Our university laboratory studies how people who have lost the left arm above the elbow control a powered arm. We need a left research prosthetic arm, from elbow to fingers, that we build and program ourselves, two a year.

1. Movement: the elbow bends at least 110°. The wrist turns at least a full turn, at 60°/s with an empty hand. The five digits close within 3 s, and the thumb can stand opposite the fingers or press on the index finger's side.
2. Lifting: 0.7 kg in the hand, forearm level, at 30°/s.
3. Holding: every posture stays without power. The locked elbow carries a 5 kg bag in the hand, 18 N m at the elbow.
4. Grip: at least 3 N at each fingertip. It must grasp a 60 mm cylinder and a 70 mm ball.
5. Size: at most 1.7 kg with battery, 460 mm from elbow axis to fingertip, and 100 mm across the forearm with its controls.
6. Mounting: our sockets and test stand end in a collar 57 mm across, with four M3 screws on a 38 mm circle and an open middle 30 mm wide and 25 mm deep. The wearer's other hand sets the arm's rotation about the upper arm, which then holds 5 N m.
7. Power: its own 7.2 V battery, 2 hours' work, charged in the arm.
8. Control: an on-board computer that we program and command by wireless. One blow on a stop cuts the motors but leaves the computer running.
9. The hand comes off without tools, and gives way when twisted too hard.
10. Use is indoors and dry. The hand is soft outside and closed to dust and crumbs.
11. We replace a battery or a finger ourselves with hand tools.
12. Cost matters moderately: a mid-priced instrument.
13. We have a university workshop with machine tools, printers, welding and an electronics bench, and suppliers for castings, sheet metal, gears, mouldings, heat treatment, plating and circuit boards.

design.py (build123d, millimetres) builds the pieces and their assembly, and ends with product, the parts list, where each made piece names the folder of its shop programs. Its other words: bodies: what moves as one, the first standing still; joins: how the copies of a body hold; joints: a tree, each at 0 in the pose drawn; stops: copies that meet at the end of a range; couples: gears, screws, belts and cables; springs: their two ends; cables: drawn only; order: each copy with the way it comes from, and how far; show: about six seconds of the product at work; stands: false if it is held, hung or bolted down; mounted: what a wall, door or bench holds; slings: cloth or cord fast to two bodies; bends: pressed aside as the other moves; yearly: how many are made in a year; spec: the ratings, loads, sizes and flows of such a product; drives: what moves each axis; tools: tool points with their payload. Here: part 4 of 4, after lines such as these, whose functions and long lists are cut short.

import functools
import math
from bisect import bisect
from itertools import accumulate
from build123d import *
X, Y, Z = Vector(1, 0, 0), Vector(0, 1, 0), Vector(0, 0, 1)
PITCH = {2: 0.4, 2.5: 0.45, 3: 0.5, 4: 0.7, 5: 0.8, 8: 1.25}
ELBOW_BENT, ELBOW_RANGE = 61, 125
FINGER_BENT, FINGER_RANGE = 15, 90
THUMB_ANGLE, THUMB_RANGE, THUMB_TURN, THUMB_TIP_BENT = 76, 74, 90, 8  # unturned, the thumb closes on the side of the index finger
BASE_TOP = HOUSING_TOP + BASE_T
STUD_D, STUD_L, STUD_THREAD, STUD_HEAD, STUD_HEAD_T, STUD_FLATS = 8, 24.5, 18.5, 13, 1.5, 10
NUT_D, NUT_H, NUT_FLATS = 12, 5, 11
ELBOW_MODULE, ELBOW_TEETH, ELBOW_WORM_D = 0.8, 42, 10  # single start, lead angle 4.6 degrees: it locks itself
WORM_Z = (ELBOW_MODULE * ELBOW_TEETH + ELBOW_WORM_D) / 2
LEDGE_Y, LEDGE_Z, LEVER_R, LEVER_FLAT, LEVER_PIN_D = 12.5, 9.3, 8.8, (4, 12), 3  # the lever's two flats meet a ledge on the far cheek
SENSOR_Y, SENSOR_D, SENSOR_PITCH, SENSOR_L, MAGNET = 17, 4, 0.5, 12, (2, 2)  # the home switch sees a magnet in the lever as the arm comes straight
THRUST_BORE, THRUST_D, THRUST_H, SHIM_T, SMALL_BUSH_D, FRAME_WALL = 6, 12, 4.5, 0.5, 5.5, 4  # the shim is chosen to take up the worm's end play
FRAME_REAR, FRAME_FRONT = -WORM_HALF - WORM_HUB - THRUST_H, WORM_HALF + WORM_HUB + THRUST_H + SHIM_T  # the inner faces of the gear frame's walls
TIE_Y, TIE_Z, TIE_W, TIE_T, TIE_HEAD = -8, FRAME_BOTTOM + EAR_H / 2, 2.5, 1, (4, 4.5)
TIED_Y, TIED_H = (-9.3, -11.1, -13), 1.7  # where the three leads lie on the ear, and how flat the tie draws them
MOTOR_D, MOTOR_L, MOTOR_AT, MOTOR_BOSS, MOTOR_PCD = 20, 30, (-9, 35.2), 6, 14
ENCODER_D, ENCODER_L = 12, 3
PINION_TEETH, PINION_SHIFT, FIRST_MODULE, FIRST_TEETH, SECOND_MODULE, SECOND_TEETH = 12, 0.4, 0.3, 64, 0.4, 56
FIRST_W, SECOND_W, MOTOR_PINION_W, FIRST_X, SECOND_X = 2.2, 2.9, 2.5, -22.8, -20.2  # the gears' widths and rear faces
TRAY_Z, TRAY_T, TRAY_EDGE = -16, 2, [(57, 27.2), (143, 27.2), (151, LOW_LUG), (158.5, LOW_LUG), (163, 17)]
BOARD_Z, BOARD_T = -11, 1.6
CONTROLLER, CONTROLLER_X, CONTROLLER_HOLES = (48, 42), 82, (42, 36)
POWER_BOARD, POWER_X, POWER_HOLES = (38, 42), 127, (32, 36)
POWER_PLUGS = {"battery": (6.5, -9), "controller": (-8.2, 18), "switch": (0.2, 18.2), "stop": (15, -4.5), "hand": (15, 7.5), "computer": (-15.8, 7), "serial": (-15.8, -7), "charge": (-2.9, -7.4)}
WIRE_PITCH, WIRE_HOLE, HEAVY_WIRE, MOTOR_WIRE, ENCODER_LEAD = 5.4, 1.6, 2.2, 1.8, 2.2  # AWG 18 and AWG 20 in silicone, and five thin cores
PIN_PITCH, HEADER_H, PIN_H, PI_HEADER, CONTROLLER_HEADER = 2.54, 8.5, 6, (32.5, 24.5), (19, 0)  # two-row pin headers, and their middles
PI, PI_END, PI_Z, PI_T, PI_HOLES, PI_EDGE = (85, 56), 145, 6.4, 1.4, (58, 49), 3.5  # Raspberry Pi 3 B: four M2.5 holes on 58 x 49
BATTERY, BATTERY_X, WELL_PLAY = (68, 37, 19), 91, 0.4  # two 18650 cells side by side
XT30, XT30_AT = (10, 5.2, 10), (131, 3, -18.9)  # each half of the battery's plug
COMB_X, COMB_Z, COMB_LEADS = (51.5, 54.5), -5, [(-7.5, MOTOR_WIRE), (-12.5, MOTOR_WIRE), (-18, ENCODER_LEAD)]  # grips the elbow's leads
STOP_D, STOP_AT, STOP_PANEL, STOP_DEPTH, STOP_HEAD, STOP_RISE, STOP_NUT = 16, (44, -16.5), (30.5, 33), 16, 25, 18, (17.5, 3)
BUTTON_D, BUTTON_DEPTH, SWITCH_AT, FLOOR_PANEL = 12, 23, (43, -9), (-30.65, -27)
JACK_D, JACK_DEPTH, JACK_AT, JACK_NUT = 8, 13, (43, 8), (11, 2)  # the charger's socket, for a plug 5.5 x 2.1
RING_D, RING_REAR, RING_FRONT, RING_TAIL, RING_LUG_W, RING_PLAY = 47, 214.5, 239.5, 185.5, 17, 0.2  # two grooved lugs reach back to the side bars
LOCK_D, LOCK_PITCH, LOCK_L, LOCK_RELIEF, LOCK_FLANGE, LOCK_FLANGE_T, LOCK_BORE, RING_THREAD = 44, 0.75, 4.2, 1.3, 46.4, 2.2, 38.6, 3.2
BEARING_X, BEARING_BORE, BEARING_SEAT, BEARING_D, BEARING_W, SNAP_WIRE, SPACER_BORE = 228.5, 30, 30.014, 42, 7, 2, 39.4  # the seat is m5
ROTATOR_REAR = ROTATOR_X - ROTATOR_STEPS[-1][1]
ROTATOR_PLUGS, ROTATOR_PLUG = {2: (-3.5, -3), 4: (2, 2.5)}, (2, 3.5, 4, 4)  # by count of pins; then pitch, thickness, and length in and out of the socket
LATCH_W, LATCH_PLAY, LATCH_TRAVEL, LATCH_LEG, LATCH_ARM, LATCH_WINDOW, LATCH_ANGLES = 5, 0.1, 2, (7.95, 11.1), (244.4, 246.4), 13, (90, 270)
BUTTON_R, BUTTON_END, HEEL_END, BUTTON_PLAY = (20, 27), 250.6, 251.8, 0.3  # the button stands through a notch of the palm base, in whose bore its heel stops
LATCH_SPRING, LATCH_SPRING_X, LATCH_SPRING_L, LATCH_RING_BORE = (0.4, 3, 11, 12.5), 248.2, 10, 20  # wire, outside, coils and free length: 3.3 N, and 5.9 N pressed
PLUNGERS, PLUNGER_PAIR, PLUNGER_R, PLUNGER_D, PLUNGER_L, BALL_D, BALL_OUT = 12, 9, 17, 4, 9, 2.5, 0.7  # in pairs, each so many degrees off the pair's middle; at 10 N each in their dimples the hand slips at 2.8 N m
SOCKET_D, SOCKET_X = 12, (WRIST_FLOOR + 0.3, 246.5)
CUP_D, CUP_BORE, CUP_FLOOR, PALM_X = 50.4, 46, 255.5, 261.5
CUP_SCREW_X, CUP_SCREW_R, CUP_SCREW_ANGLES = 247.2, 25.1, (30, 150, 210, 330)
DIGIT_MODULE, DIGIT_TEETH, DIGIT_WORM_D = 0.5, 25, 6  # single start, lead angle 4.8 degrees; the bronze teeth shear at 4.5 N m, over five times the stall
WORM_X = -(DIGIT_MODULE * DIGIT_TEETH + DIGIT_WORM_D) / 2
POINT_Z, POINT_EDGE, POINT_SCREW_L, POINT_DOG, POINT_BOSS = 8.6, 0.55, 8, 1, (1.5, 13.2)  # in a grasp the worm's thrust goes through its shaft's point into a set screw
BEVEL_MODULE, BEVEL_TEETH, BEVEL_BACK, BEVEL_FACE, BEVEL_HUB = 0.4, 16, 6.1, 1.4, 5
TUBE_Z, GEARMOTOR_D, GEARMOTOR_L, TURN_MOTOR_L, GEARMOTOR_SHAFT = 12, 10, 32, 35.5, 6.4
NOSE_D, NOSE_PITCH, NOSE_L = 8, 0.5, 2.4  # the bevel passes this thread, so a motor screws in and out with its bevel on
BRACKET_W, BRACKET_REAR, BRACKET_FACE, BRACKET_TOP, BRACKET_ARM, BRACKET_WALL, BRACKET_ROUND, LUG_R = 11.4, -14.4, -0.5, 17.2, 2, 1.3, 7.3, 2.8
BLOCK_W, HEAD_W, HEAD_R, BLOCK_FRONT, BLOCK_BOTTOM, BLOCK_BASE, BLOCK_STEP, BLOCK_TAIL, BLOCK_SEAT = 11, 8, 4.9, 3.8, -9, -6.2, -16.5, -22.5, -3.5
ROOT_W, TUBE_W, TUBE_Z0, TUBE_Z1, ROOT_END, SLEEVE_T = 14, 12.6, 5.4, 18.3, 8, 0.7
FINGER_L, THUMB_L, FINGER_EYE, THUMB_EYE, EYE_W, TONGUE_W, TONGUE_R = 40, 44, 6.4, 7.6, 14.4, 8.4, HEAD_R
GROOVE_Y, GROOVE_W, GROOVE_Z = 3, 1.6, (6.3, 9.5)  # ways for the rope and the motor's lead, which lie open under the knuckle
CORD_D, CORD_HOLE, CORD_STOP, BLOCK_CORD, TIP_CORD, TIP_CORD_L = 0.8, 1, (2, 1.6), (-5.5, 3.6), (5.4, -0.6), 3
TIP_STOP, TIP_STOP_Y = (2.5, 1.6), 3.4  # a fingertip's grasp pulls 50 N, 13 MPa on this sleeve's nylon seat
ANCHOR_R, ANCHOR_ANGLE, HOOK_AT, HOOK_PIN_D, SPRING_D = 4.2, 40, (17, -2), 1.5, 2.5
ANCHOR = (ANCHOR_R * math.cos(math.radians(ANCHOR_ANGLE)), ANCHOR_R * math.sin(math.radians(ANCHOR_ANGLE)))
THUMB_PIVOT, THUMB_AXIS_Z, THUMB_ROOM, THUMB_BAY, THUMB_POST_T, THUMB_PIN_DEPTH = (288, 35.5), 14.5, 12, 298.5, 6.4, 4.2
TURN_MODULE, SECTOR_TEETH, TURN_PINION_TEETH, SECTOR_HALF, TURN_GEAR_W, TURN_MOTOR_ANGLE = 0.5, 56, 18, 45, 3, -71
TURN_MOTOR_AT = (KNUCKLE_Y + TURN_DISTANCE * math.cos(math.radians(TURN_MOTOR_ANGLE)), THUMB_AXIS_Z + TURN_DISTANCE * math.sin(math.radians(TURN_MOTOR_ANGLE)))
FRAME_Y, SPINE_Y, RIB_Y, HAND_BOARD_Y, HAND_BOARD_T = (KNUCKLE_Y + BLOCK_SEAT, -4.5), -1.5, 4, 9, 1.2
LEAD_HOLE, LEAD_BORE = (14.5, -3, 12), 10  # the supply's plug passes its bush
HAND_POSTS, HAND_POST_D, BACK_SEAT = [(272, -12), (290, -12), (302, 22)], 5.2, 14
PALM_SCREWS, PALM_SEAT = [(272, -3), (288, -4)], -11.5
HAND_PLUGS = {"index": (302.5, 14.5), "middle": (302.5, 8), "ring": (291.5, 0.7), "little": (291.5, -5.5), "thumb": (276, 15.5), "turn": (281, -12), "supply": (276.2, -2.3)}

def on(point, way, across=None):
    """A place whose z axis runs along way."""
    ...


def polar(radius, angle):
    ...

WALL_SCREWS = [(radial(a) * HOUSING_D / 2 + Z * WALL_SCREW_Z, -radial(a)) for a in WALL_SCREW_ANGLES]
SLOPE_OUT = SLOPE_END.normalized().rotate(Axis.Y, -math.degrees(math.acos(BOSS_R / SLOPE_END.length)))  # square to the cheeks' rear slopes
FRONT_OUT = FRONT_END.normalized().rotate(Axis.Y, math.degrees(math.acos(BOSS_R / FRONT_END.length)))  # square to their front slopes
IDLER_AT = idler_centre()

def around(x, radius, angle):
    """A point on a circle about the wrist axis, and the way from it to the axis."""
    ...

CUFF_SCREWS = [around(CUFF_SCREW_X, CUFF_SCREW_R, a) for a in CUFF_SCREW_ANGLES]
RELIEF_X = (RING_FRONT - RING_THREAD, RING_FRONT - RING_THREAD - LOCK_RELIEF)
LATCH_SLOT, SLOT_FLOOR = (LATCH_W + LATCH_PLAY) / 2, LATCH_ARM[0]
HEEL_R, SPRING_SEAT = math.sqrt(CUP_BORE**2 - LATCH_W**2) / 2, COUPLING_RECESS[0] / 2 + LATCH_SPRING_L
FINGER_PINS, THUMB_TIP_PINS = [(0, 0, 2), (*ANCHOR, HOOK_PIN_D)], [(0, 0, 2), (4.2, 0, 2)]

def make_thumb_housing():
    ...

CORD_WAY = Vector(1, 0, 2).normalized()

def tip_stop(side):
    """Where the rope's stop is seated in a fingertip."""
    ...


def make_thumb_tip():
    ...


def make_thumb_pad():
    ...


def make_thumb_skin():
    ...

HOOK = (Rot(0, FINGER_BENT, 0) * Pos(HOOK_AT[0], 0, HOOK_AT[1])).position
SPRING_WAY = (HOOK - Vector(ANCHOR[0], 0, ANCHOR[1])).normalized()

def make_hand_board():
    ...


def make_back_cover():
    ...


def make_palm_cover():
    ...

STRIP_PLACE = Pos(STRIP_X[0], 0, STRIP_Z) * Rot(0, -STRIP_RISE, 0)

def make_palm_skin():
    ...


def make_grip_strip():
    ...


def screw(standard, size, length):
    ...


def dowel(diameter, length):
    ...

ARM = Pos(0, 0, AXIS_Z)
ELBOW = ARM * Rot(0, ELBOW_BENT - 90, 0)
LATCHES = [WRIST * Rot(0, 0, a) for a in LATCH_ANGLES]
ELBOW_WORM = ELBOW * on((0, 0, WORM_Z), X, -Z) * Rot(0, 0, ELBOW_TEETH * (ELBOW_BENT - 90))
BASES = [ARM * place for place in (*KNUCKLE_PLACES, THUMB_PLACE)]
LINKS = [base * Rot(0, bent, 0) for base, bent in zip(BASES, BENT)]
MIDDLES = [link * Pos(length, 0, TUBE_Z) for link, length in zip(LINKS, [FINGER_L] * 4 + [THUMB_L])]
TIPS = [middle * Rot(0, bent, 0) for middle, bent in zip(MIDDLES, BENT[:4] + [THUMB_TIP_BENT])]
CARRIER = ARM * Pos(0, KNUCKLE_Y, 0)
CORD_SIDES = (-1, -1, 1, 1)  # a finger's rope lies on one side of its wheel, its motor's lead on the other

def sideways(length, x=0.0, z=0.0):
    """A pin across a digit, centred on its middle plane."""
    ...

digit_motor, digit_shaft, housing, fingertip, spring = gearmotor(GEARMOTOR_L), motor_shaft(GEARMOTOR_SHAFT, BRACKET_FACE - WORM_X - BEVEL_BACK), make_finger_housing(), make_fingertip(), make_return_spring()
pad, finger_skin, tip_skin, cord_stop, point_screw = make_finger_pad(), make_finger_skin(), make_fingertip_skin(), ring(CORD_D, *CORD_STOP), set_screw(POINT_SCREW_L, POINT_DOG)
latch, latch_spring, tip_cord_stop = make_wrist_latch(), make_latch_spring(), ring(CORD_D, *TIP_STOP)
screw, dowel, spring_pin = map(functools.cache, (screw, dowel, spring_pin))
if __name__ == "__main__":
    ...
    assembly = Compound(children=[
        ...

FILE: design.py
        *[middle * sideways(14, *ANCHOR) * dowel(HOOK_PIN_D, 14) for middle in MIDDLES[:4]],  # Anchor pin
        *[tip * sideways(10, *HOOK_AT) * dowel(HOOK_PIN_D, 10) for tip in TIPS[:4]],  # Hook pin
        *[middle * on(Vector(ANCHOR[0], 0, ANCHOR[1]) - SPRING_WAY * HOOK_PIN_D / 2, SPRING_WAY) * spring for middle in MIDDLES[:4]],  # Return spring
        *[base * Pos(BLOCK_CORD[0], s * BLOCK_CORD[1], BLOCK_BOTTOM) * cord_stop for base, s in zip(BASES, CORD_SIDES)],  # Knuckle rope stop
        *[tip * on(tip_stop(s), CORD_WAY) * tip_cord_stop for tip, s in zip(TIPS, CORD_SIDES)],  # Tip rope stop
        LINKS[4] * make_thumb_housing(),  # Thumb housing-1
        MIDDLES[4] * make_thumb_skin(),  # Thumb skin-1

        TIPS[4] * make_thumb_tip(),  # Thumb tip-1
        TIPS[4] * make_thumb_pad(),  # Thumb pad-1
        *[TIPS[4] * sideways(14, x, z) * dowel(d, 14) for x, z, d in THUMB_TIP_PINS],  # Thumb tip pin
        ARM * on((0, HAND_BOARD_Y, 0), Y, X) * make_hand_board(),  # Hand board-1
        ARM * make_back_cover(),  # Back cover-1
        *[ARM * on((x, BACK_SEAT, z), Y) * screw("ISO7045", 2, 10) for x, z in HAND_POSTS],  # Back screw
        ARM * make_palm_cover(),  # Palm cover-1
        *[ARM * on((x, PALM_SEAT, z), -Y) * screw("ISO7045", 2, 6) for x, z in PALM_SCREWS],  # Palm screw
        ARM * make_palm_skin(),  # Palm skin-1
        ARM * STRIP_PLACE * make_grip_strip(),  # Grip strip-1
    ])


# ======== The product
def named(name, *numbers):
    return [f"{name}-{n}" for n in numbers or (1,)]


def every(*kinds):
    """The copies of pieces given as a name, or as (name, count)."""
    return [copy for kind in kinds for copy in (named(kind) if isinstance(kind, str) else named(kind[0], *range(1, kind[1] + 1)))]


def spot(place, *point):
    return [round(v, 3) for v in (place * Pos(*point)).position]


def way(place, vector):
    return [round(v, 6) for v in (place * Pos(vector)).position - place.position]


def made(name, material, finish, **more):
    return {name: {"folder": name.lower().replace(" ", "_"), "material": material, "finish": finish, **more}}


def bought(names, what, finish=None, material=None, grams=None, **more):
    entry = {"bought": what, "finish": finish, "material": material, "grams": grams, **more}
    return {name: {key: value for key, value in entry.items() if value} for name in names.split(", ")}


def thread(male, d, pitch, start, end, at=(0, 0)):
    return {"male": male, "d": d, "pitch": pitch, "from": [*at, start], "to": [*at, end]}


def hinge(name, on_body, moves, place, point, axis, span=None, **more):
    return {"name": name, "type": "hinge", "on": on_body, "moves": moves, "at": spot(place, *point), "axis": way(place, axis), **({"range": span} if span else {}), **more}


def put(copies, place=None, *moves):
    """A step of the order: the moves lead from the copies' place outward, in the given frame."""
    step = {"put": copies.split(", ") if isinstance(copies, str) else copies}
    if len(moves) > 1:
        return {**step, "path": [way(place, move) for move in moves]}
    return {**step, "from": way(place, moves[0].normalized()), "travel": round(moves[0].length)} if moves else step


def group(name, *steps):
    return {"group": name, "steps": list(steps)}


def cable(d, finish, *legs):
    """Each leg is a body, its frame and the points that the cable passes there; three more numbers give a point's direction."""
    stations = [(body, Vector(spot(place, *tuple(point)[:3])), place, tuple(point)[3:]) for body, place, *points in legs for point in points]
    spans = [(b[1] - a[1]).normalized() for a, b in zip(stations, stations[1:])]
    ways = [Vector(way(place, Vector(given))) if given else before + after for (*_, place, given), before, after in zip(stations, spans[:1] + spans, spans + spans[-1:])]
    return {"d": d, "finish": finish, "through": [[body, list(here), [round(v, 4) for v in along.normalized()]] for (body, here, *_), along in zip(stations, ways)]}


CORD_R = HEAD_R + CORD_D / 2


def wound(angle, y, sense=-1):
    """A point of a finger's cord where it lies on a round, with its direction."""
    (x, z), (dx, dz) = polar(CORD_R, angle), polar(1, angle + sense * 90)
    return x, y, z, dx, 0, dz


ALLOY, STRONG_ALLOY, STAINLESS, STEEL, BRONZE = "aluminium 6061-T6", "aluminium 7075-T6", "stainless steel 303", "alloy steel 42CrMo4", "phosphor bronze"
ANODISED, DARK, WHITE, GREY, SKIN = "#8d8c88 anodised aluminium", "#1e1e20 anodised aluminium", "white plastic", "#5c6068 plastic", "#6e7383 clear plastic"
DIGITS = ["index", "middle", "ring", "little", "thumb"]
ROOTS = ["palm"] * 4 + ["thumb root"]
DIGIT_GEARMOTOR = "planetary gear motor 10 mm, 6 V, 64:1, 190 rpm, 0.05 N m, stall 0.6 A; its gears bear 0.15 N m for short runs"
TURN_GEARMOTOR = "planetary gear motor 10 mm, 6 V, 256:1, 47 rpm, 0.1 N m, stall 0.6 A; its gears bear 0.2 N m for short runs"
ELBOW_DC_MOTOR = "DC motor 20 x 30, 7.4 V, 13000 rpm, 0.014 N m at 2.6 A for short runs, stall 6 A, with magnetic encoder"
ROTATOR = "electric wrist rotator Ottobock 10S17, gear motor with coaxial plug, 7.2 V, 13.5 rpm, stall 1 A"
THRUST = "thrust ball bearing F6-12M, 6 x 12 x 4.5, 1.6 kN static"
WRIST_BEARING = "deep groove ball bearing 61806, 30 x 42 x 7, 2.9 kN static"
COMPUTER_UNIT = "single-board computer Raspberry Pi 3 B, 5 V 1.3 A"
NOSE = [thread(True, NOSE_D, NOSE_PITCH, 0, NOSE_L)]

pieces = {
    **made("Top plate", ALLOY, ANODISED), **made("Friction disc", "cork", "cork"), **made("Base plate", ALLOY, DARK),
    **made("Stud", STAINLESS, "stainless steel", threads=[thread(True, STUD_D, PITCH[8], STUD_L, STUD_L - STUD_THREAD)]),
    **made("Round nut", STAINLESS, "stainless steel", threads=[thread(False, STUD_D, PITCH[8], 0, NUT_H)]),
    **made("Elbow housing", ALLOY, ANODISED), **made("Elbow guard", "PA12", GREY), **made("Front guard", "PA12", GREY), **made("Gear frame", ALLOY, DARK), **made("Elbow worm", STEEL, "steel"), **made("Elbow worm shaft", STEEL, "steel"),
    **made("Worm shaft gear", STEEL, "steel"), **made("Idler pinion", STEEL, "steel"), **made("Idler gear", STEEL, "steel"), **made("Idler pin", BRONZE, "bronze"),
    **made("Motor pinion", STEEL, "steel"), **made("Elbow wheel", BRONZE, "nickel"), **made("Elbow shaft", STEEL, "nickel"), **made("Stop lever", STRONG_ALLOY, DARK),
    **made("Side bar", "stainless steel 304", "stainless steel"), **made("Pivot cap", STAINLESS, "stainless steel"),
    **made("Lower shell", "PA12", WHITE), **made("Top cover", "PA12", WHITE), **made("Cuff", "PA12", WHITE), **made("Battery door", "PA12", WHITE),
    **made("Battery pad", "foam", "black rubber"), **made("Tray", "ABS", WHITE), **made("Power board", "FR4", "green plastic"),
    **made("Wrist ring", ALLOY, DARK, threads=[thread(False, LOCK_D, LOCK_PITCH, RING_FRONT, RELIEF_X[0])]), **made("Rotator spacer", ALLOY, "aluminium"),
    **made("Lock ring", ALLOY, DARK, threads=[thread(True, LOCK_D, LOCK_PITCH, LOCK_L, LOCK_RELIEF)]),
    **made("Wrist socket", STRONG_ALLOY, ANODISED), **made("Coupling", ALLOY, ANODISED), **made("Wrist latch", STEEL, "nickel"), **made("Latch ring", ALLOY, "aluminium"), **made("Latch spring", "spring steel", "steel"),
    **made("Palm base", ALLOY, ANODISED), **made("Palm frame", STRONG_ALLOY, ANODISED),
    **made("Thumb pinion", STEEL, "steel"), **made("Pinion hub", STEEL, "steel"), **made("Thumb sector", BRONZE, "bronze"), **made("Thumb carrier", STRONG_ALLOY, ANODISED), **made("Thumb plate", "stainless steel 304", "stainless steel"),
    **made("Knuckle block", STRONG_ALLOY, ANODISED), **made("Digit wheel", BRONZE, "bronze"), **made("Worm bracket", BRONZE, "nickel"), **made("Digit worm", STEEL, "steel"), **made("Digit worm shaft", STEEL, "steel"),
    **made("Finger housing", "PA12", GREY), **made("Thumb housing", "PA12", GREY), **made("Fingertip", "PA12", GREY), **made("Thumb tip", "PA12", GREY),
    **made("Finger pad", "rubber", "black rubber"), **made("Thumb pad", "rubber", "black rubber"), **made("Return spring", "stainless steel 304", "stainless steel"),
    **made("Hand board", "FR4", "green plastic"), **made("Back cover", "PA12", GREY), **made("Palm cover", "PA12", GREY), **made("Grip strip", "foam", "#b9bd45 plastic"),
    **{k: v for name in ("Finger skin", "Fingertip skin", "Thumb skin", "Thumb boot", "Palm skin") for k, v in made(name, "silicone", SKIN).items()},
    **bought("Disc spring", "disc spring DIN 2093 A, 16 x 8.2 x 0.9, 1010 N", "phosphated, dark grey", "spring steel 51CrV4", 1.05),
    **bought("Nut set screw", "ISO4026 M2x2"), **bought("Worm shim", "shim ring 6 x 12 x 0.5, steel, DIN 988", "steel", "steel strip, cold rolled", 0.33),
    **bought("Pivot bush", "flanged composite bush 10 x 12 x 7, flange 18", "steel", "steel", 2.5), **bought("Worm bush", "wrapped composite bush 4 x 5.5 x 4", "steel", "steel", 0.3),
    **bought("Thrust seat", THRUST, "ground steel", "bearing steel", 0.8), **bought("Thrust race", THRUST, "ground steel", "bearing steel", 1.4),
    **bought("Elbow motor", ELBOW_DC_MOTOR, "#26262a paint", "steel", 42, threads=[thread(False, 2, PITCH[2], 0, -3.5, (s * MOTOR_PCD / 2, 0)) for s in (-1, 1)]),
    **bought("Elbow motor shaft", ELBOW_DC_MOTOR, "steel", "steel"), **bought("Lead tie", "cable tie 2.5 x 100, heat-stabilised nylon, 80 N", "black plastic", "PA6", flexible=True),
    **bought("Home switch", "Hall switch in a barrel M4x0.5 x 12, 3 to 24 V, open collector", "nickel", "brass", 0.8, threads=[thread(True, SENSOR_D, SENSOR_PITCH, 0, SENSOR_L)]), **bought("Home magnet", "MAGNET 2x2"),
    **bought("Stop button", "emergency stop 16 mm, short body, mushroom 25, latches when struck, twist to release, 1 NC, 3 A", "red plastic", "PA6", 9, threads=[thread(True, STOP_D, 1, 0, -10)]),
    **bought("Stop nut", "thin panel nut M16x1, hexagon 17.5, 3 thick", "nickel", "brass", threads=[thread(False, STOP_D, 1, 0, STOP_NUT[1])]),
    **bought("Power switch", "panel push button 12 mm, latching, flush, 2 A", "stainless steel", "stainless steel 304", 5.8, threads=[thread(True, BUTTON_D, 0.75, 0, -12)]),
    **bought("Switch nut", "thin panel nut M12x0.75, hexagon 14, 3 thick", "nickel", "brass", threads=[thread(False, BUTTON_D, 0.75, 0, 3)]),
    **bought("Charge socket", "JACK 5.5x2.1"), **bought("Charge nut", "thin panel nut M8x1, hexagon 11, 2 thick", "nickel", "brass", threads=[thread(False, JACK_D, 1, 0, JACK_NUT[1])]),
    **bought("Battery plug", "keyed cable plug XT30U-F, 15 A", "yellow plastic", "PA6", 1), **bought("Battery socket", "keyed cable socket XT30U-M, 15 A", "yellow plastic", "PA6", 1),
    **bought("Computer plug", "ribbon cable socket 2 x 20, pitch 2.54, 9 high", "black plastic", "PBT", 4), **bought("Controller plug", "ribbon cable socket 2 x 10, pitch 2.54, 9 high", "black plastic", "PBT", 2),
    **bought("Ball plunger", "ball plunger M4 x 9, slot, steel, 8.5 to 14 N", "blackened steel", "mild steel", 0.73, threads=[thread(True, PLUNGER_D, PITCH[PLUNGER_D], 0, PLUNGER_L)]),
    **bought("Side washer", "large or penny washer ISO7093 M3, 9 x 0.8", "blackened steel", "mild steel", 0.35),
    **bought("Battery", "lithium-ion pack 2S of two 18650 cells, 7.2 V, 3500 mAh, 10 A, with protection and balancing board and thermistor", "blue plastic", "lithium-ion", 100),
    **bought("Motor controller", "two-channel motor controller RoboClaw 2x7A with encoder inputs, 6 to 34 V, 7.5 A", "black plastic", "FR4", 18),
    **bought("Computer", COMPUTER_UNIT, "green plastic", "FR4", 27), **bought("Computer sockets", COMPUTER_UNIT, "nickel", "steel", 18),
    **bought("Rotator", ROTATOR, "black plastic", "aluminium", 88), **bought("Rotator output", ROTATOR, "steel", "steel", 8),
    **bought("Rotator plug", "keyed cable plug, two pins, pitch 2, 3 A", "black plastic", "PA6", 0.3), **bought("Hand plug", "keyed cable plug, four pins, pitch 2, 3 A", "black plastic", "PA6", 0.5),
    **bought("Wrist bearing outer ring", WRIST_BEARING, "ground steel", "bearing steel", 14), **bought("Wrist bearing inner ring", WRIST_BEARING, "ground steel", "bearing steel", 11),
    **bought("Snap ring", "round wire snap ring DIN 7993 A30, on a shaft 30, wire 2", "blackened steel", "spring steel", 2.2, flexible=True),
    **bought("Coaxial socket", "coaxial socket, four contacts, 3 A", "black plastic", "PBT", 4), **bought("Lead bush", "insulating bush 10 x 12 x 6.5, flange 14", "black plastic", "PA6"),
    **bought("Thumb turn motor", TURN_GEARMOTOR, "nickel", "steel", 14, threads=NOSE), **bought("Thumb turn shaft", TURN_GEARMOTOR, "steel", "steel"),
    **bought("Digit motor", DIGIT_GEARMOTOR, "nickel", "steel", 12.5, threads=NOSE), **bought("Digit motor shaft", DIGIT_GEARMOTOR, "steel", "steel"),
    **bought("Thrust screw", "hardened set screw with dog point, M2 x 8, to ISO 4028", "blackened steel", "alloy steel 42CrMo4", 0.16, threads=[thread(True, 2, PITCH[2], 0, POINT_DOG - POINT_SCREW_L)]),
    **bought("Tolerance ring", "tolerance ring 4 x 5 x 3, slips at 0.18 N m", "stainless steel", "stainless spring steel 301", 0.06),
    **{k: v for name, (d, length) in (("Knuckle rope stop", CORD_STOP), ("Tip rope stop", TIP_STOP))
       for k, v in bought(name, f"swaged stop sleeve for rope 0.8, {d} x {length}", "stainless steel", "stainless steel 304").items()},
    **bought("Worm bevel, Motor bevel", "mitre gear module 0.4, 16 teeth, bore 2 with flat", "steel", "steel"),
    **bought("Housing screw", "ISO7380 M2.5x6", "blackened steel"), **bought("Side screw", "ISO7380 M3x6", "blackened steel"), **bought("Frame screw, Ring screw", "ISO10642 M3x8"), **bought("Motor screw, Door screw", "ISO10642 M2x6"),
    **bought("Cap screw", "ISO10642 M4x10", "zinc steel"), **bought("Base screw", "ISO10642 M2.5x6"), **bought("Cover screw", "ISO4762 M3x8"),
    **bought("Foot screw", "ISO4762 M2.5x10"), **bought("Block screw", "ISO4762 M2x5"), **bought("Plate screw, Guard screw", "ISO7045 M2x5"), **bought("Palm screw", "ISO7045 M2x6"), **bought("Back screw", "ISO7045 M2x10"),
    **bought("Tray screw, Low screw, Cuff screw, Board screw, Computer screw", "TAPPING 2.2x6.5"), **bought("Cover insert", "INSERT M3x4"), **bought("Door insert", "INSERT M2x4"),
    **{k: v for name, size in (("Worm pin", "1.5 x 8"), ("Wheel pin", "3 x 16"), ("Lever pin", "3 x 16"), ("Sector pin", "2 x 14"), ("Lock pin", "2 x 8"))
       for k, v in bought(name, f"slotted spring pin ISO 8752 {size}, heavy duty", "blackened steel", "spring steel").items()},
    **bought("Frame dowel", "ISO2338 3x10"), **bought("Foot dowel", "ISO2338 2x8"), **bought("Middle pin, Thumb tip pin", "ISO2338 2x14"), **bought("Thumb pivot pin", "ISO2338 3x10"), **bought("Spindle", "ISO2338 3x14"), **bought("Anchor pin", "ISO2338 1.5x14"), **bought("Hook pin", "ISO2338 1.5x10"),
}

bodies = {
    "mount": every("Top plate", "Friction disc"),
    "upper arm": every("Base plate", "Stud", "Disc spring", "Round nut", "Nut set screw", "Elbow housing", ("Housing screw", 4), ("Pivot bush", 2), "Gear frame", ("Frame screw", 3), ("Worm bush", 2), ("Thrust seat", 2),
                       "Worm shim", "Idler pin", "Elbow motor", ("Motor screw", 2), "Lead tie", ("Frame dowel", 2), "Home switch", "Elbow guard", "Front guard", ("Guard screw", 4)),
    "elbow worm": every("Elbow worm", "Elbow worm shaft", "Worm pin", "Worm shaft gear", ("Thrust race", 2)),
    "elbow idler": every("Idler pinion", "Idler gear"),
    "elbow rotor": every("Elbow motor shaft", "Motor pinion"),
    "forearm": every("Elbow wheel", "Elbow shaft", ("Wheel pin", 2), "Stop lever", "Lever pin", "Home magnet", ("Side bar", 2), ("Pivot cap", 2), ("Cap screw", 2), "Lower shell", ("Side washer", 4), ("Side screw", 4),
                     "Stop button", "Stop nut", "Power switch", "Switch nut", "Charge socket", "Charge nut", "Battery", "Battery plug", "Battery socket", "Battery door", ("Battery pad", 2), ("Door insert", 2), ("Door screw", 2),
                     "Tray", ("Tray screw", 4), ("Low screw", 2), "Motor controller", "Controller plug", "Power board", ("Board screw", 8), "Computer", "Computer sockets", "Computer plug", ("Computer screw", 4),
                     "Top cover", ("Cover insert", 2), ("Cover screw", 2), "Cuff", ("Cuff screw", 2), "Wrist ring", ("Ring screw", 4), "Rotator", "Rotator plug", "Hand plug", "Rotator spacer", "Lock ring", "Wrist bearing outer ring"),
    "palm": every("Rotator output", "Wrist bearing inner ring", "Snap ring", "Wrist socket", "Coupling", ("Ball plunger", PLUNGERS), "Coaxial socket", "Latch ring", ("Latch spring", 2), "Palm base", "Lead bush", ("Base screw", 4), "Palm frame", ("Foot screw", 3),
                  ("Foot dowel", 2), "Thumb turn motor", "Thumb pivot pin", ("Knuckle block", 4), ("Knuckle rope stop", 4), ("Block screw", 8), ("Digit wheel", 4), ("Lock pin", 4), "Hand board", "Back cover", ("Back screw", 3), "Palm cover", ("Palm screw", 2), "Palm skin", "Grip strip"),
    "upper latch": ["Wrist latch-1"], "lower latch": ["Wrist latch-2"],
    "thumb turn rotor": every("Thumb turn shaft", "Pinion hub", "Tolerance ring", "Thumb pinion"),
    "thumb root": every("Thumb sector", "Thumb carrier", "Sector pin", ("Thumb plate", 2), ("Plate screw", 4)) + ["Digit wheel-5", "Lock pin-5"],
}
# Every machine and set screw, the lock ring, the plungers, the home switch and the gear motors' noses go in with a medium thread locker.
# Worms, gears and latches are assembled with a tacky, rust-inhibiting gear grease.
joins = [["Friction disc-1", "Top plate-1", "glue"], *[[pad, "Battery door-1", "glue"] for pad in every(("Battery pad", 2))], ["Computer sockets-1", "Computer-1", "solder"], ["Coaxial socket-1", "Coupling-1", "glue"], ["Lead bush-1", "Palm base-1", "glue"],
         ["Motor pinion-1", "Elbow motor shaft-1", "glue"], ["Pinion hub-1", "Thumb turn shaft-1", "glue"], ["Snap ring-1", "Wrist socket-1", "snap"], ["Lead tie-1", "Gear frame-1", "tie"],
         ["Home magnet-1", "Stop lever-1", "glue"], ["Home switch-1", "Elbow housing-1", "glue"], *[[bar, "Elbow shaft-1", "glue"] for bar in every(("Side bar", 2))],  # retaining compound takes the tangs' play
         ["Battery plug-1", "Battery socket-1", "press"], ["Computer plug-1", "Computer-1", "press"], ["Controller plug-1", "Motor controller-1", "press"],
         ["Rotator plug-1", "Rotator-1", "press"], ["Hand plug-1", "Rotator-1", "press"],  # their contacts grip
         ["Palm skin-1", "Palm base-1", "press"],  # this and the digits' skins are stretched on
         ["Grip strip-1", "Palm skin-1", "snap"]]  # tucked under the skin's lip
joins += [[insert, piece, "press"] for kind, piece in (("Cover insert", "Top cover-1"), ("Door insert", "Lower shell-1")) for insert in every((kind, 2))]  # knurled and melted in
joins += [[a, b, "press"] for copies, b in (
    (every(("Pivot bush", 2)), "Elbow housing-1"), (every(("Worm bush", 2), "Idler pin", ("Frame dowel", 2)), "Gear frame-1"), (every("Worm pin"), "Elbow worm-1"), (every("Worm shaft gear"), "Elbow worm shaft-1"),
    (every("Idler gear"), "Idler pinion-1"), (every(("Wheel pin", 2)), "Elbow wheel-1"), (every("Lever pin"), "Stop lever-1"),
    (every("Wrist bearing inner ring"), "Wrist socket-1"), (every("Sector pin"), "Thumb carrier-1"), (every("Thumb pivot pin", ("Foot dowel", 2)), "Palm frame-1"),
    (every("Latch ring"), "Coupling-1"), (every("Pinion hub", "Thumb pinion"), "Tolerance ring-1")) for a in copies]
joints = [
    hinge("turntable", "mount", "upper arm", ELBOW, (0, 0, BASE_TOP), Z, holds_by=["Friction disc-1", "Base plate-1"]),
    hinge("elbow", "upper arm", "forearm", ARM, (0, 0, 0), -Y, [-ELBOW_BENT, ELBOW_RANGE - ELBOW_BENT]),
    hinge("elbow worm", "upper arm", "elbow worm", ELBOW, (0, 0, WORM_Z), X),
    hinge("elbow idler", "upper arm", "elbow idler", ELBOW, (FIRST_X, *IDLER_AT), X),
    hinge("elbow rotor", "upper arm", "elbow rotor", ELBOW, (FRAME_REAR, *MOTOR_AT), X),
    hinge("wrist", "forearm", "palm", ARM, (BEARING_X + BEARING_W / 2, 0, 0), X),
    hinge("thumb turn", "palm", "thumb root", CARRIER, (THUMB_PIVOT[0], 0, THUMB_AXIS_Z), X, [0, THUMB_TURN]),
    hinge("thumb turn rotor", "palm", "thumb turn rotor", ARM, (PALM_X, *TURN_MOTOR_AT), X),
]
stops = [{"joint": "elbow", "at": bent - ELBOW_BENT, "between": ["Stop lever-1", "Elbow housing-1"]} for bent in (0, ELBOW_RANGE)]
stops += [{"joint": "thumb turn", "at": at, "between": ["Thumb carrier-1", "Palm frame-1"]} for at in (0, THUMB_TURN)]
couples = [
    {"follows": "elbow worm", "drive": "elbow", "ratio": ELBOW_TEETH, "between": ["Elbow worm-1", "Elbow wheel-1"]},
    {"follows": "elbow idler", "drive": "elbow worm", "ratio": -SECOND_TEETH / PINION_TEETH, "between": ["Idler pinion-1", "Worm shaft gear-1"]},
    {"follows": "elbow rotor", "drive": "elbow idler", "ratio": -FIRST_TEETH / PINION_TEETH, "between": ["Motor pinion-1", "Idler gear-1"]},
    {"follows": "thumb turn rotor", "drive": "thumb turn", "ratio": -SECTOR_TEETH / TURN_PINION_TEETH, "between": ["Thumb pinion-1", "Thumb sector-1"]},
]
drives = [  # elbow: 1045:1 at 39 per cent; digits: 25:1 at 31 per cent; thumb turn: 3.1:1; speeds are without load; the wrist's torque is an estimate, and its current limit keeps it under the coupling's slip
    {"joint": "elbow", "by": ["Elbow motor-1", "Elbow motor shaft-1"], "rated": 5.5, "peak": 9.5, "speed": 74},
    {"joint": "wrist", "by": ["Rotator-1", "Rotator output-1"], "rated": 0.7, "peak": 1.1, "speed": 81},
    {"joint": "thumb turn", "by": ["Thumb turn motor-1", "Thumb turn shaft-1"], "rated": 0.28, "peak": 0.38, "speed": 90},
]
springs, cords, slings, digit_steps, glove_steps = [], [], [], [], []
for n, (name, place) in enumerate(zip(("upper latch", "lower latch"), LATCHES), 1):
    joints.append({**hinge(name, "palm", name, place, (BUTTON_R[0], 0, SLOT_FLOOR + 1), -X, [0, LATCH_TRAVEL]), "type": "slide"})
    stops += [{"joint": name, "at": at, "between": [f"Wrist latch-{n}", other]} for at, other in ((0, "Palm base-1"), (LATCH_TRAVEL, "Coaxial socket-1"))]
    springs.append({"copy": f"Latch spring-{n}", "from": [name, spot(place, SPRING_SEAT, 0, LATCH_SPRING_X)], "to": ["palm", spot(place, SPRING_SEAT - LATCH_SPRING_L, 0, LATCH_SPRING_X)]})
for n, (digit, root, base, link, middle, tip) in enumerate(zip(DIGITS, ROOTS, BASES, LINKS, MIDDLES, TIPS), 1):
    finger = digit != "thumb"
    own = lambda *names: [f"{name}-{n}" for name in names]
    head = f"Knuckle block-{n}" if finger else "Thumb carrier-1"
    shell, sleeve, end, grip, cap = own("Finger housing", "Finger skin", "Fingertip", "Finger pad", "Fingertip skin") if finger else every("Thumb housing", "Thumb boot", "Thumb tip", "Thumb pad", "Thumb skin")
    bodies[digit] = own("Worm bracket", "Thrust screw", "Spindle", "Digit motor") + [shell, sleeve, cap] + (own("Middle pin", "Anchor pin") if finger else [end, grip, *every(("Thumb tip pin", 2))])
    bodies[f"{digit} worm"], bodies[f"{digit} rotor"] = own("Digit worm", "Digit worm shaft", "Worm bevel"), own("Digit motor shaft", "Motor bevel")
    joins += [[*own("Spindle", "Worm bracket"), "press"], [*own("Digit worm", "Digit worm shaft"), "press"], [*own("Worm bevel", "Digit worm shaft"), "glue"], [*own("Motor bevel", "Digit motor shaft"), "glue"]]
    joins += [[f"Lock pin-{n}", head, "press"], [sleeve, shell, "press"], [grip, end, "glue"], [cap, shell, "press"], [cap, end, "press"]]
    joins += [[sleeve, "Palm skin-1", "glue"], [sleeve, cap, "glue"]]  # with silicone adhesive
    slings += [[sleeve, "palm", digit]] + [[cap, digit, f"{digit} tip"]] * finger
    glove_steps += [put([piece], link, X * 20) for piece in (sleeve, cap)]
    joins += [[*own("Thrust screw", "Worm bracket"), "glue"]]  # set to the shaft's point, and held there by the thread locker
    joints += [hinge(digit, root, digit, base, (0, 0, 0), Y, [-FINGER_BENT, FINGER_RANGE - FINGER_BENT] if finger else [0, THUMB_RANGE]),
               hinge(f"{digit} worm", digit, f"{digit} worm", link, (WORM_X, 0, 0), Z), hinge(f"{digit} rotor", digit, f"{digit} rotor", link, (BRACKET_FACE, 0, TUBE_Z), X)]
    couples += [{"follows": f"{digit} worm", "drive": digit, "ratio": DIGIT_TEETH, "between": own("Digit worm", "Digit wheel")},
                {"follows": f"{digit} rotor", "drive": f"{digit} worm", "ratio": 1, "between": own("Motor bevel", "Worm bevel")}]
    drives.append({"joint": digit, "by": own("Digit motor", "Digit motor shaft"), "rated": 0.38, "peak": 0.8, "speed": 45})
    if finger:
        bodies[f"{digit} tip"] = [end, grip, *own("Hook pin", "Return spring", "Tip rope stop")]
        joins += [[f"Middle pin-{n}", shell, "glue"], [f"Anchor pin-{n}", shell, "glue"], [f"Hook pin-{n}", end, "glue"]]
        joints.append(hinge(f"{digit} tip", digit, f"{digit} tip", middle, (0, 0, 0), Y, [-FINGER_BENT, FINGER_RANGE - FINGER_BENT]))
        stops.append({"joint": digit, "at": FINGER_RANGE - FINGER_BENT, "between": [shell, head]})
        couples.append({"follows": f"{digit} tip", "drive": digit, "ratio": 1, "cable": True})  # the rope only pulls; the spring brings the tip back
        springs.append({"copy": f"Return spring-{n}", "from": [digit, spot(middle, Vector(ANCHOR[0], 0, ANCHOR[1]) - SPRING_WAY * HOOK_PIN_D / 2)], "to": [f"{digit} tip", spot(middle, HOOK + SPRING_WAY * HOOK_PIN_D / 2)]})
        y, (x, foot) = GROOVE_Y * CORD_SIDES[n - 1], BLOCK_CORD
        cords.append(cable(CORD_D, "stainless steel", (root, base, *[(x, foot * CORD_SIDES[n - 1], z, 0, 0, 1) for z in (BLOCK_BOTTOM, BLOCK_BASE)], wound(180, y), wound(140, y)),  # rope 7 x 19 in a nylon coat, breaks at 300 N
                           (digit, link, wound(103, y), (ROOT_END - 1.5, y, TUBE_Z - CORD_R), (FINGER_L - 7, y, TUBE_Z - CORD_R)),
                           (digit, middle, wound(-90, y, 1)), (f"{digit} tip", tip, wound(-4, y, 1), *[(*(tip_stop(CORD_SIDES[n - 1]) + CORD_WAY * v), *CORD_WAY) for v in (0, TIP_STOP[1])])))
        tip_steps = [put(own("Middle pin", "Anchor pin", "Hook pin"), link, Y * 20), put(own("Return spring"), tip, Z * 15), put(own("Tip rope stop"), tip, CORD_WAY * 10)]
        root_steps = [group(f"{digit} knuckle", put([head]), put(own("Digit wheel"), base, Z * 15), put(own("Lock pin"), link, Y * 20)), put([f"@{digit} knuckle"], base, X * 1.3, -Z * 20),
                      put(own("Spindle"), link, Y * 20), put(own("Knuckle rope stop"), base, -Z * 10)]
    else:
        joins += [[pin, other, "glue"] for pin in every(("Thumb tip pin", 2)) for other in (shell, end)]
        tip_steps = [put(every(("Thumb tip pin", 2)), link, Y * 20)]
        root_steps = [put([head], link, Vector(-0.9, 0, -11), -X * 40), put(own("Digit wheel"), base, X * 1.3, -Z * 20), put(own("Spindle"), link, Y * 20), put(own("Lock pin"), link, Y * 20)]
    digit_steps.append(group(
        digit, put(own("Worm bracket")), put(own("Digit worm"), link, Y * 15), put(own("Digit worm shaft"), link, -Z * 20),
        put(own("Worm bevel"), link, Z * (POINT_Z + BEVEL_BACK - TUBE_Z + 0.05), Y * 15), put(own("Thrust screw"), link, Z * 12),
        group(f"{digit} motor", put(own("Digit motor", "Digit motor shaft")), put(own("Motor bevel"), link, -X * 10)), put([f"@{digit} motor"], link, X * 15),
        put([shell], link, X * 55), put([end], link, X * 30), *tip_steps, put([grip], tip, X * 40), *root_steps))

arm_steps = [
    put("Base plate-1"), put("Stud-1", ELBOW, -Z * 30),
    group("elbow drive", put("Gear frame-1"), put("Worm bush-1", ELBOW, -X * 10), put("Worm bush-2", ELBOW, X * 10), put(every(("Frame dowel", 2)), ELBOW, -Z * 10),
          group("worm", put("Elbow worm-1"), put("Thrust seat-1, Thrust race-1", ELBOW, -X * 10), put("Thrust seat-2, Thrust race-2", ELBOW, X * 10), put("Worm shim-1", ELBOW, X * 10)),
          put("@worm", ELBOW, -Z * 20), put("Elbow worm shaft-1", ELBOW, -X * 40), put("Worm pin-1", ELBOW_WORM, Y * 20),
          put("Elbow motor-1, Elbow motor shaft-1", ELBOW, X * 45), put(every(("Motor screw", 2)), ELBOW, -X * 12), put("Worm shaft gear-1", ELBOW, -X * 10), put("Idler pinion-1", ELBOW, -X * 10),
          put("Idler gear-1", ELBOW, -X * 10), put("Idler pin-1", ELBOW, -X * 15), put("Motor pinion-1", ELBOW, -X * 10), {**put("Lead tie-1"), "in_place": "tied"}),
    group("yoke", put("Elbow housing-1"), put("Pivot bush-1", ELBOW, Y * 12, -Z * 30), put("Pivot bush-2", ELBOW, -Y * 12, -Z * 30), put("Home switch-1", ELBOW, Z * 40), put("@elbow drive", ELBOW, Z * 40)),
    put("@yoke", ELBOW, -Z * 40), *[put(named("Housing screw", k), ELBOW, -inward * 12) for k, (_, inward) in enumerate(WALL_SCREWS, 1)], put(every(("Frame screw", 3)), ELBOW, Z * 30),
    put("Elbow wheel-1", ELBOW, -Z * 40), group("lever", put("Stop lever-1"), put("Home magnet-1", ARM, -X * 10)), put("@lever", ELBOW, -Z * 40),
    put("Elbow shaft-1", ARM, Y * 70), put("Wheel pin-1, Wheel pin-2, Lever pin-1", ARM, -Z * 30),
    put("Elbow guard-1", ELBOW, -X * 15 - Z * 25), put(named("Guard screw", 1, 2), ELBOW, SLOPE_OUT * 12),
    put("Front guard-1", ELBOW, X * 30), put(named("Guard screw", 3, 4), ELBOW, FRONT_OUT * 12),
    group("turntable", put("Top plate-1"), put("Friction disc-1", ELBOW, -Z * 10)), put("@turntable", ELBOW, Z * 30), put("Disc spring-1", ELBOW, Z * 25), put("Round nut-1", ELBOW, Z * 25), put("Nut set screw-1", ELBOW, X * 10),
    *[put(named(name, k), ARM, Y * s * 15) for k, s in ((1, -1), (2, 1)) for name in ("Side bar", "Pivot cap", "Cap screw")],
    group("shell", put("Lower shell-1"), put(every(("Door insert", 2)), ARM, -Z * 10), put("Stop button-1", ARM, Y * 30), put("Stop nut-1", ARM, -Y * 16, Z * 40), put("Power switch-1", ARM, -Z * 30), put("Switch nut-1", ARM, Z * 50),
          put("Charge socket-1", ARM, -Z * 30), put("Charge nut-1", ARM, Z * 50)),
    put("@shell", ARM, X * 210), *[put(named(name, k, k + 1), ARM, Y * s * 12) for k, s in ((1, -1), (3, 1)) for name in ("Side washer", "Side screw")],
    put("Tray-1", ARM, Z * 40), put(every(("Tray screw", 4)), ARM, Z * 40), put("Low screw-1", ARM, -Y * 15), put("Low screw-2", ARM, Y * 15),
    put("Motor controller-1, Power board-1", ARM, Z * 35), put(every(("Board screw", 8)), ARM, Z * 35), put("Controller plug-1", ARM, Z * 30),
    put("Wrist ring-1", ARM, X * 30), put(named("Ring screw", 1, 2), ARM, -Y * 15), put(named("Ring screw", 3, 4), ARM, Y * 15), put("Rotator-1, Rotator output-1", ARM, X * 80), put("Rotator spacer-1", ARM, X * 25),
    group("wrist", put("Wrist socket-1"), put("Wrist bearing outer ring-1, Wrist bearing inner ring-1", ARM, -X * 20), put("Snap ring-1", ARM, -X * 10)), put("@wrist", ARM, X * 25), put("Lock ring-1", ARM, X * 15),
    put("Rotator plug-1, Hand plug-1", ARM, -X * 6, Z * 30),  # every lead is now screwed or plugged to its board, and only then does the computer cover them
    put("Computer-1, Computer sockets-1", ARM, Z * 20), put(every(("Computer screw", 4)), ARM, Z * 25), put("Computer plug-1", ARM, Z * 15),
    put("Cuff-1", ARM, X * 70), *[put(named("Cuff screw", k), ARM, -inward * 12) for k, (_, inward) in enumerate(CUFF_SCREWS, 1)],
    group("cover", put("Top cover-1"), put(every(("Cover insert", 2)), ARM, -Z * 10)), put("@cover", ARM, -X * 3.2, Z * 40), put(every(("Cover screw", 2)), ARM, -Z * 45),
    group("plug", put("Battery socket-1"), put("Battery plug-1", ARM, Y * 10)), put("@plug", ARM, -X * 15, -Z * 25), put("Battery-1", ARM, -Z * 25),
    group("door", put("Battery door-1"), put(every(("Battery pad", 2)), ARM, Z * 10)), put("@door", ARM, -Z * 10), put(every(("Door screw", 2)), ARM, -Z * 12),
]
hand_steps = [
    put("Palm frame-1"), put("Thumb pivot pin-1", ARM, -X * 50), put(every(("Foot dowel", 2)), ARM, -X * 10), digit_steps[4], put("@thumb", ARM, -X * 60),
    group("palm base", put("Palm base-1"), put("Lead bush-1", ARM, -X * 25), put("Thumb turn motor-1, Thumb turn shaft-1", ARM, X * 20),
          group("slip pinion", put("Pinion hub-1"), put("Tolerance ring-1", ARM, X * 10), put("Thumb pinion-1", ARM, X * 10)), put("@slip pinion", ARM, -X * 20)),
    put("@palm base", ARM, -X * 50), put(every(("Foot screw", 3)), ARM, -X * 25), put("Thumb sector-1", ARM, -X * 30), put("Sector pin-1", ARM, -Y * 30),
    put("Thumb plate-1", ARM, -Y * 20), put(named("Plate screw", 1, 2), ARM, -Y * 20), put("Thumb plate-2", ARM, Y * 20), put(named("Plate screw", 3, 4), ARM, Y * 25),
    *[step for k in range(4) for step in (digit_steps[k], put([f"@{DIGITS[k]}"], ARM, -Y * 40), put(named("Block screw", 2 * k + 1, 2 * k + 2), ARM, -Y * 15))],
    put("Hand board-1", ARM, Y * 20),
    group("coupling", put("Coupling-1"), *[step for n, place in enumerate(LATCHES, 1) for step in (put(named("Wrist latch", n), place, -X * 3, Z * 20), put(named("Latch spring", n), place, -X * 4, Z * 10))],
          put("Coaxial socket-1", ARM, X * 25), put("Latch ring-1", ARM, X * 10), put(every(("Ball plunger", PLUNGERS)), ARM, X * 15)),
    put("@coupling", ARM, -X * 15), *[put(named("Base screw", k), ARM, -around(0, 1, a)[1] * 12) for k, a in enumerate(CUP_SCREW_ANGLES, 1)],
    put("Back cover-1", ARM, Y * 30), put(every(("Back screw", 3)), ARM, Y * 25), put("Palm cover-1", ARM, -Y * 30), put(every(("Palm screw", 2)), ARM, -Y * 20),
    group("glove", put("Palm skin-1"), *glove_steps), {**put("@glove"), "in_place": "opened"}, put("Grip strip-1", ARM * STRIP_PLACE, Z * 10),
]
pressed = {f"Wrist latch-{n}": way(place, -X * LATCH_TRAVEL) for n, place in enumerate(LATCHES, 1)}
order = [*hand_steps, group("arm", *arm_steps), {**put("@arm", ARM, -X * 30), "aside": pressed}]  # hand and arm are pushed together, and the latches snap in


def power_plug(name, along=0.0):
    """The end of a lead that stands in its plug or its solder hole on the power board."""
    x, y = POWER_PLUGS[name]
    return [(POWER_X + x + along, y, BOARD_Z + BOARD_T + v, 0, 0, 1) for v in ((0,) if along else (2, 6))]


def terminal(k):
    """The mouth of one of the controller's six screw terminals."""
    return CONTROLLER_X - 23.5, 5 * (k - 2.5), COMB_Z, 1, 0, 0


def battery_wires(finish, s):
    """One pole, from the rear of the pack along its side to its plug, and from the socket in a loop up into the power board; both have slack to leave by the door."""
    (x, y, z), (u, v), side = XT30_AT, POWER_PLUGS["battery"], BATTERY[1] / 2
    pin, level, hole_x = x + s * 2.5, z - 0.2 + s * 1.2, POWER_X + u + s * WIRE_PITCH / 2
    return [cable(HEAVY_WIRE, finish, ("forearm", ARM, (BATTERY_X - 20, side - 3 - s, level, 1, 0.6, 0), (BATTERY_X - 5, side + 0.9, level, 1, 0, 0), (pin - 9, side + 1.2, level, 1, 0, 0), (pin, y + XT30[0], z, 0, -1, 0))),
            cable(HEAVY_WIRE, finish, ("forearm", ARM, (pin, y - XT30[0], z, 0, -1, 0), (x + 8, -19.5 + 1.2 * s, z + 0.3, 1, 0, 0), (145 - 1.2 * s, -13, z + 0.5, 0, 1, 0), (hole_x + 3.5, v - 1.4 * s, TRAY_Z + 1.5, -1, 0, 0.4), (hole_x, v, BOARD_Z, 0, 0, 1)))]


def controller_wire(finish, s, k):
    """One pole of the drive rail, along the far side and round into its terminal."""
    y, end = 17.6 + 1.3 * s, terminal(k)
    return cable(HEAVY_WIRE, finish, ("forearm", ARM, *power_plug("controller", s * WIRE_PITCH / 2), (108, y, -1 + 1.5 * s, -1, 0, 0), (54, y, -2, -1, 0, 0), (43.5 - 1.8 * s, (y + end[1]) / 2, -3.5, 0, -1, 0), (53, *end[1:]), end))


def rotator_end(pins, beside=0.0):
    """Where a lead leaves a plug at the rotator's rear."""
    y, z = ROTATOR_PLUGS[pins]
    return ROTATOR_REAR - ROTATOR_PLUG[3], y + beside, z


def rotator_wire(finish, k, s):
    end, (x, y, z) = terminal(k), rotator_end(2, s * ROTATOR_PLUG[0] / 2)
    return cable(1.2, finish, ("forearm", ARM, (x, y, z, -1, 0, 0), (153, y, -1.5), (140, y + 2, 4.2), (100, y + 8, 4.2), (58, end[1], 4.2, -1, 0, 0), (53.5, end[1], -0.4, 0, 0, -1), end))

def hand_plug(name, dx, dz):
    x, z = HAND_PLUGS[name]
    return [(x + dx * v, HAND_BOARD_Y + HAND_BOARD_T + 1.3, z + dz * v, -dx, 0, -dz) for v in (3.5, 1)]


def finger_lead(k, *onward):
    """From a finger's motor along its groove, down out of the wheel's room, round the end of the spindle and on to the hand board."""
    side = -CORD_SIDES[k]
    inside = [(GEARMOTOR_L - 2, side * GROOVE_Y, 7.2), (ROOT_END - 1, side * GROOVE_Y, 7.2, -1, 0, 0), (5.3, side * 3.3, 5.4), (4.6, side * 5.4, 1.4), (2.6, side * 6.6, -2.6)]
    return cable(1, BLACK, (DIGITS[k], LINKS[k], *inside), ("palm", BASES[k], (-1.5, side * 7.7, -2.6), (-8, side * 7.7, 2)), ("palm", ARM, *onward, *hand_plug(DIGITS[k], 1, 0)))


def computer_lead(finish, side, pins):
    """One of two bundles, 5 V or the four signals, round the computer's end to the side of its ribbon socket."""
    x, y = POWER_PLUGS["computer"]
    return cable(1.8, finish, ("forearm", ARM, *[(POWER_X + x, y + 3 * side, BOARD_Z + BOARD_T + v, 0, 0, 1) for v in (2, 6)], (118, y + 1.2 * side - 1, 1.8, 1, 0, 0), (141, 3 + side, 2), (149.5, side - 1, 9), (145, side - 5, 17),
                               (pins + 3, -12, 18), (pins, 3.05 - PI_HEADER[1], PI_Z + PI_T + 10, 0, -1, 0)))


def elbow_lead(y, k, *onward):
    """From the elbow motor under the tie on the gear frame's ear, then down through the housing's notch to the tray's comb; the loop pays out as the arm straightens."""
    (comb, d), lane = COMB_LEADS[k], -14.5 - 2.6 * k
    return cable(d, BLUE, ("upper arm", ELBOW, (FRAME_REAR + MOTOR_L + 1.5, y, 29.5, 0, 0, -1), (FRAME_FRONT + FRAME_WALL + TIED_H / 2, TIED_Y[k], TIE_Z, 0, 0, -1)),
                 ("forearm", ARM, (24, y - 3, 6), (25, lane, -8), (31.5, lane - 2.5, -19.5), (39, lane - 3, -13.5), (45, (lane + comb) / 2 - 2, COMB_Z - 0.5), (COMB_X[0], comb, COMB_Z, 1, 0, 0), (COMB_X[1], comb, COMB_Z, 1, 0, 0), *onward))


def home_wire(finish, k):
    """Supply, ground or signal of the home switch, round the motor's end to the encoder's board."""
    return cable(0.8, finish, ("upper arm", ELBOW, (0, SENSOR_Y + k, LEDGE_Z + 0.1 + SENSOR_L, 0, 0, 1), (6, SENSOR_Y + k, 27, 1, 0, 0.2), (17.5, 16 + 0.7 * k, 30 + 0.7 * k), (21.5, 8, 33 + k),
                               (FRAME_REAR + MOTOR_L + 1.5, MOTOR_AT[0] + ENCODER_D / 2, MOTOR_AT[1] + k, 0, -1, 0)))


# Battery rail: 2S pack, 7.2 V, 10 A, through its XT30 plug, two AWG 18 wires, a 10 A fuse and a MOSFET that the power switch turns on. Commands come over the computer's wireless network.
#   Of its 25 Wh, 20 can be used: 2 hours at a mean of 2.4 W for the drives and 7.6 W for the logic with the computer at its rating, 3.5 hours with it lightly loaded.
#   An 8.4 V, 1.5 A charger fills it in the arm, through the socket in the floor, two AWG 24 cores, a 2 A fuse and a diode that keeps the socket dead.
# Logic rails, which stay on when the drives are stopped: 5 V, 2 A, from an AP63205 that holds down to 5.4 V in, to the computer's ribbon socket;
#   and the pack's voltage, through a 0.5 A fuse, to the controller's logic, so that it keeps the elbow's count.
# Drive rail: 8.5 A at most, through a second MOSFET and two AWG 18 wires. It is on only while the stop button's contact is shut and the computer holds ENABLE.
#   The button opens as it is struck and stays open until it is twisted; the computer sees the rail fall on LIVE, and drops ENABLE until it is told to start again.
#   Elbow motor (limited to 4.5 A): controller channel 1, two AWG 20 wires past the pivot. Its encoder and the home switch (three wires to the encoder): five cores to the controller's ribbon socket.
#   Rotator (limited to 0.8 A): channel 2.
#   Hand (2.7 A at most, 3 A fuse, serial link, which LIVE cuts off with the rail): four AWG 24 cores and the four bands of the coaxial plug. Three DRV8833 limit the
#   digits to 0.5 A each and the thumb's turn to 0.2 A; the hand board switches a motor off 0.1 s after it stalls, on the work or on its stop, and the worm holds the grasp.
BLACK, RED, BLUE = "black rubber", "red plastic", "#5a6690 plastic"
RIBBON_X, RIBBON_Z = CONTROLLER_X + CONTROLLER_HEADER[0], BOARD_Z + BOARD_T + 10
cables = cords + [
    *battery_wires(RED, 1), *battery_wires(BLACK, -1), controller_wire(RED, 1, 2), controller_wire(BLACK, -1, 3), rotator_wire(RED, 4, -1), rotator_wire(BLACK, 5, 1),
    cable(1.6, BLACK, ("forearm", ARM, *power_plug("stop"), (137, -11, 3, -1, -0.8, 0), (110, -17.5, 3.5), (72, -13, 3.5), (54, 1, 3), (48, 7, -4), (46.5, 10.5, -12.5), (STOP_AT[0] + 2.5, STOP_PANEL[1] - STOP_DEPTH, STOP_AT[1], 0, 1, 0))),
    cable(1.6, BLACK, ("forearm", ARM, *power_plug("switch"), (121, 16, 4.2, -1, -0.3, 0), (100, 14.5, 4.2), (74, 14.5, 4.2), (60, 3, 4.8), (49, -6, 2), (SWITCH_AT[0] + 2.5, SWITCH_AT[1], FLOOR_PANEL[0] + BUTTON_DEPTH, 0, 0, -1))),
    cable(1.6, BLACK, ("forearm", ARM, *power_plug("charge"), (118, -9, 1.8, -1, -0.2, 0), (106, -10, 3.8), (76, -8.5, 3.8), (54, -1.5, 4.6), (44, 3.5, -2), (*JACK_AT, FLOOR_PANEL[0] + JACK_DEPTH, 0, 0, -1))),
    cable(1.6, BLACK, ("forearm", ARM, *power_plug("serial"), (RIBBON_X + 3.05, -7, RIBBON_Z, -1, 0, 0))),
    computer_lead(RED, 1, 135), computer_lead(BLACK, -1, 126),
    cable(2.6, BLACK, ("forearm", ARM, *power_plug("hand"), (149, 5.5, 1.5, 1, -0.3, 0), (*rotator_end(4), 1, 0, 0))),
    elbow_lead(-7, 0, terminal(1)), elbow_lead(-9.5, 1, terminal(0)),
    elbow_lead(-12.5, 2, (68, -18, COMB_Z), (86, -13, -2), (RIBBON_X - 3.05, -10, RIBBON_Z, 1, 0, 0)),
    home_wire(RED, -1), home_wire(BLACK, 0), home_wire(BLUE, 1),
    cable(2.6, BLACK, ("palm", ARM, (SOCKET_X[1] + 1, 4, 0, 1, 0.8, 0), (251, 8.3, -1.5), (257, *LEAD_HOLE[:2], 1, 0.2, 0), (262, *LEAD_HOLE[:2], 1, 0, 0), *hand_plug("supply", -1, 0))),
    cable(1, BLACK, ("palm", ARM, (PALM_X + TURN_MOTOR_L, TURN_MOTOR_AT[0], TURN_MOTOR_AT[1] - 2, 1, 0, 0), (300.3, 1.5, -8.5), (297, 3, -12.5), (293.3, 5, -14.8), (290, 6.5, -18.5), (284.5, 9, -20), *hand_plug("turn", 0, -1))),
    finger_lead(0, (313, 6, 19.8), (309.3, 10.3, 17)), finger_lead(1, (312, 5, 3.3), (309.3, 10, 5.6)), finger_lead(2, (303, 8.5, 1.5)), finger_lead(3, (297.5, 5, -15), (300, 10, -10)),
    cable(1, BLACK, ("thumb", LINKS[4], (GEARMOTOR_L - 2, GROOVE_Y, 7.2), (ROOT_END - 0.8, GROOVE_Y, 7.2, -1, 0, 0), (4.6, 3.2, 4.6, 0, 0, -1), (6, 4.8, -3)), ("thumb root", CARRIER, (294.4, 4.8, 33), (293.3, 4.8, 27), (293.3, 5, 19)),
          ("palm", ARM, (293.2, 4.5, 15), (290, 7, 18), (281, 7.5, 23), (277, 10, 23), *hand_plug("thumb", 0, 1))),
]

product = {
    "name": "Research prosthetic arm with robotic hand",
    "yearly": 2,
    "pieces": pieces, "bodies": bodies, "joins": joins, "joints": joints, "stops": stops, "couples": couples, "drives": drives, "springs": springs, "slings": slings,
    "bends": [["Thumb boot-1", copy] for copy in every("Thumb carrier", ("Thumb plate", 2))],  # they push the boot's skirt ahead of them as the thumb turns
    "tools": [{"on": "Palm frame-1", "at": spot(ARM, 330, -45, 5), "payload_kg": 0.7}],  # the middle of a grasp; the load is an estimate
    "cables": cables,
    "order": order,
    "show": [
        {"move": {"elbow": -25, "thumb turn": 80, **dict.fromkeys(DIGITS[:4], -FINGER_BENT)}, "seconds": 1.2},
        {"move": {"thumb": 34, **dict.fromkeys(DIGITS[:4], 45)}, "seconds": 1.4},
        {"move": {"elbow": 50, "wrist": -90}, "seconds": 1.5},
        {"move": {"elbow": 0, "wrist": 90}, "seconds": 1.5},
        {"move": {"wrist": 0, "thumb turn": 0, **dict.fromkeys(DIGITS, 0)}, "seconds": 1.2},
    ],
    "stands": False, "mounted": ["Top plate-1"],  # the socket's collar or the stand is screwed to it, round the stud
    "spec": {"grams": 1310, "volts": 7.2, "run_hours": 2, "mates": [["Top plate-1", "PCD 38"]],  # the mass is an estimate: 810 for the arm, 500 for the hand
             "loads": [{"joint": "elbow", "newton_metres": 18}]},  # the locked elbow with a bag of 5 kg in the hand
}
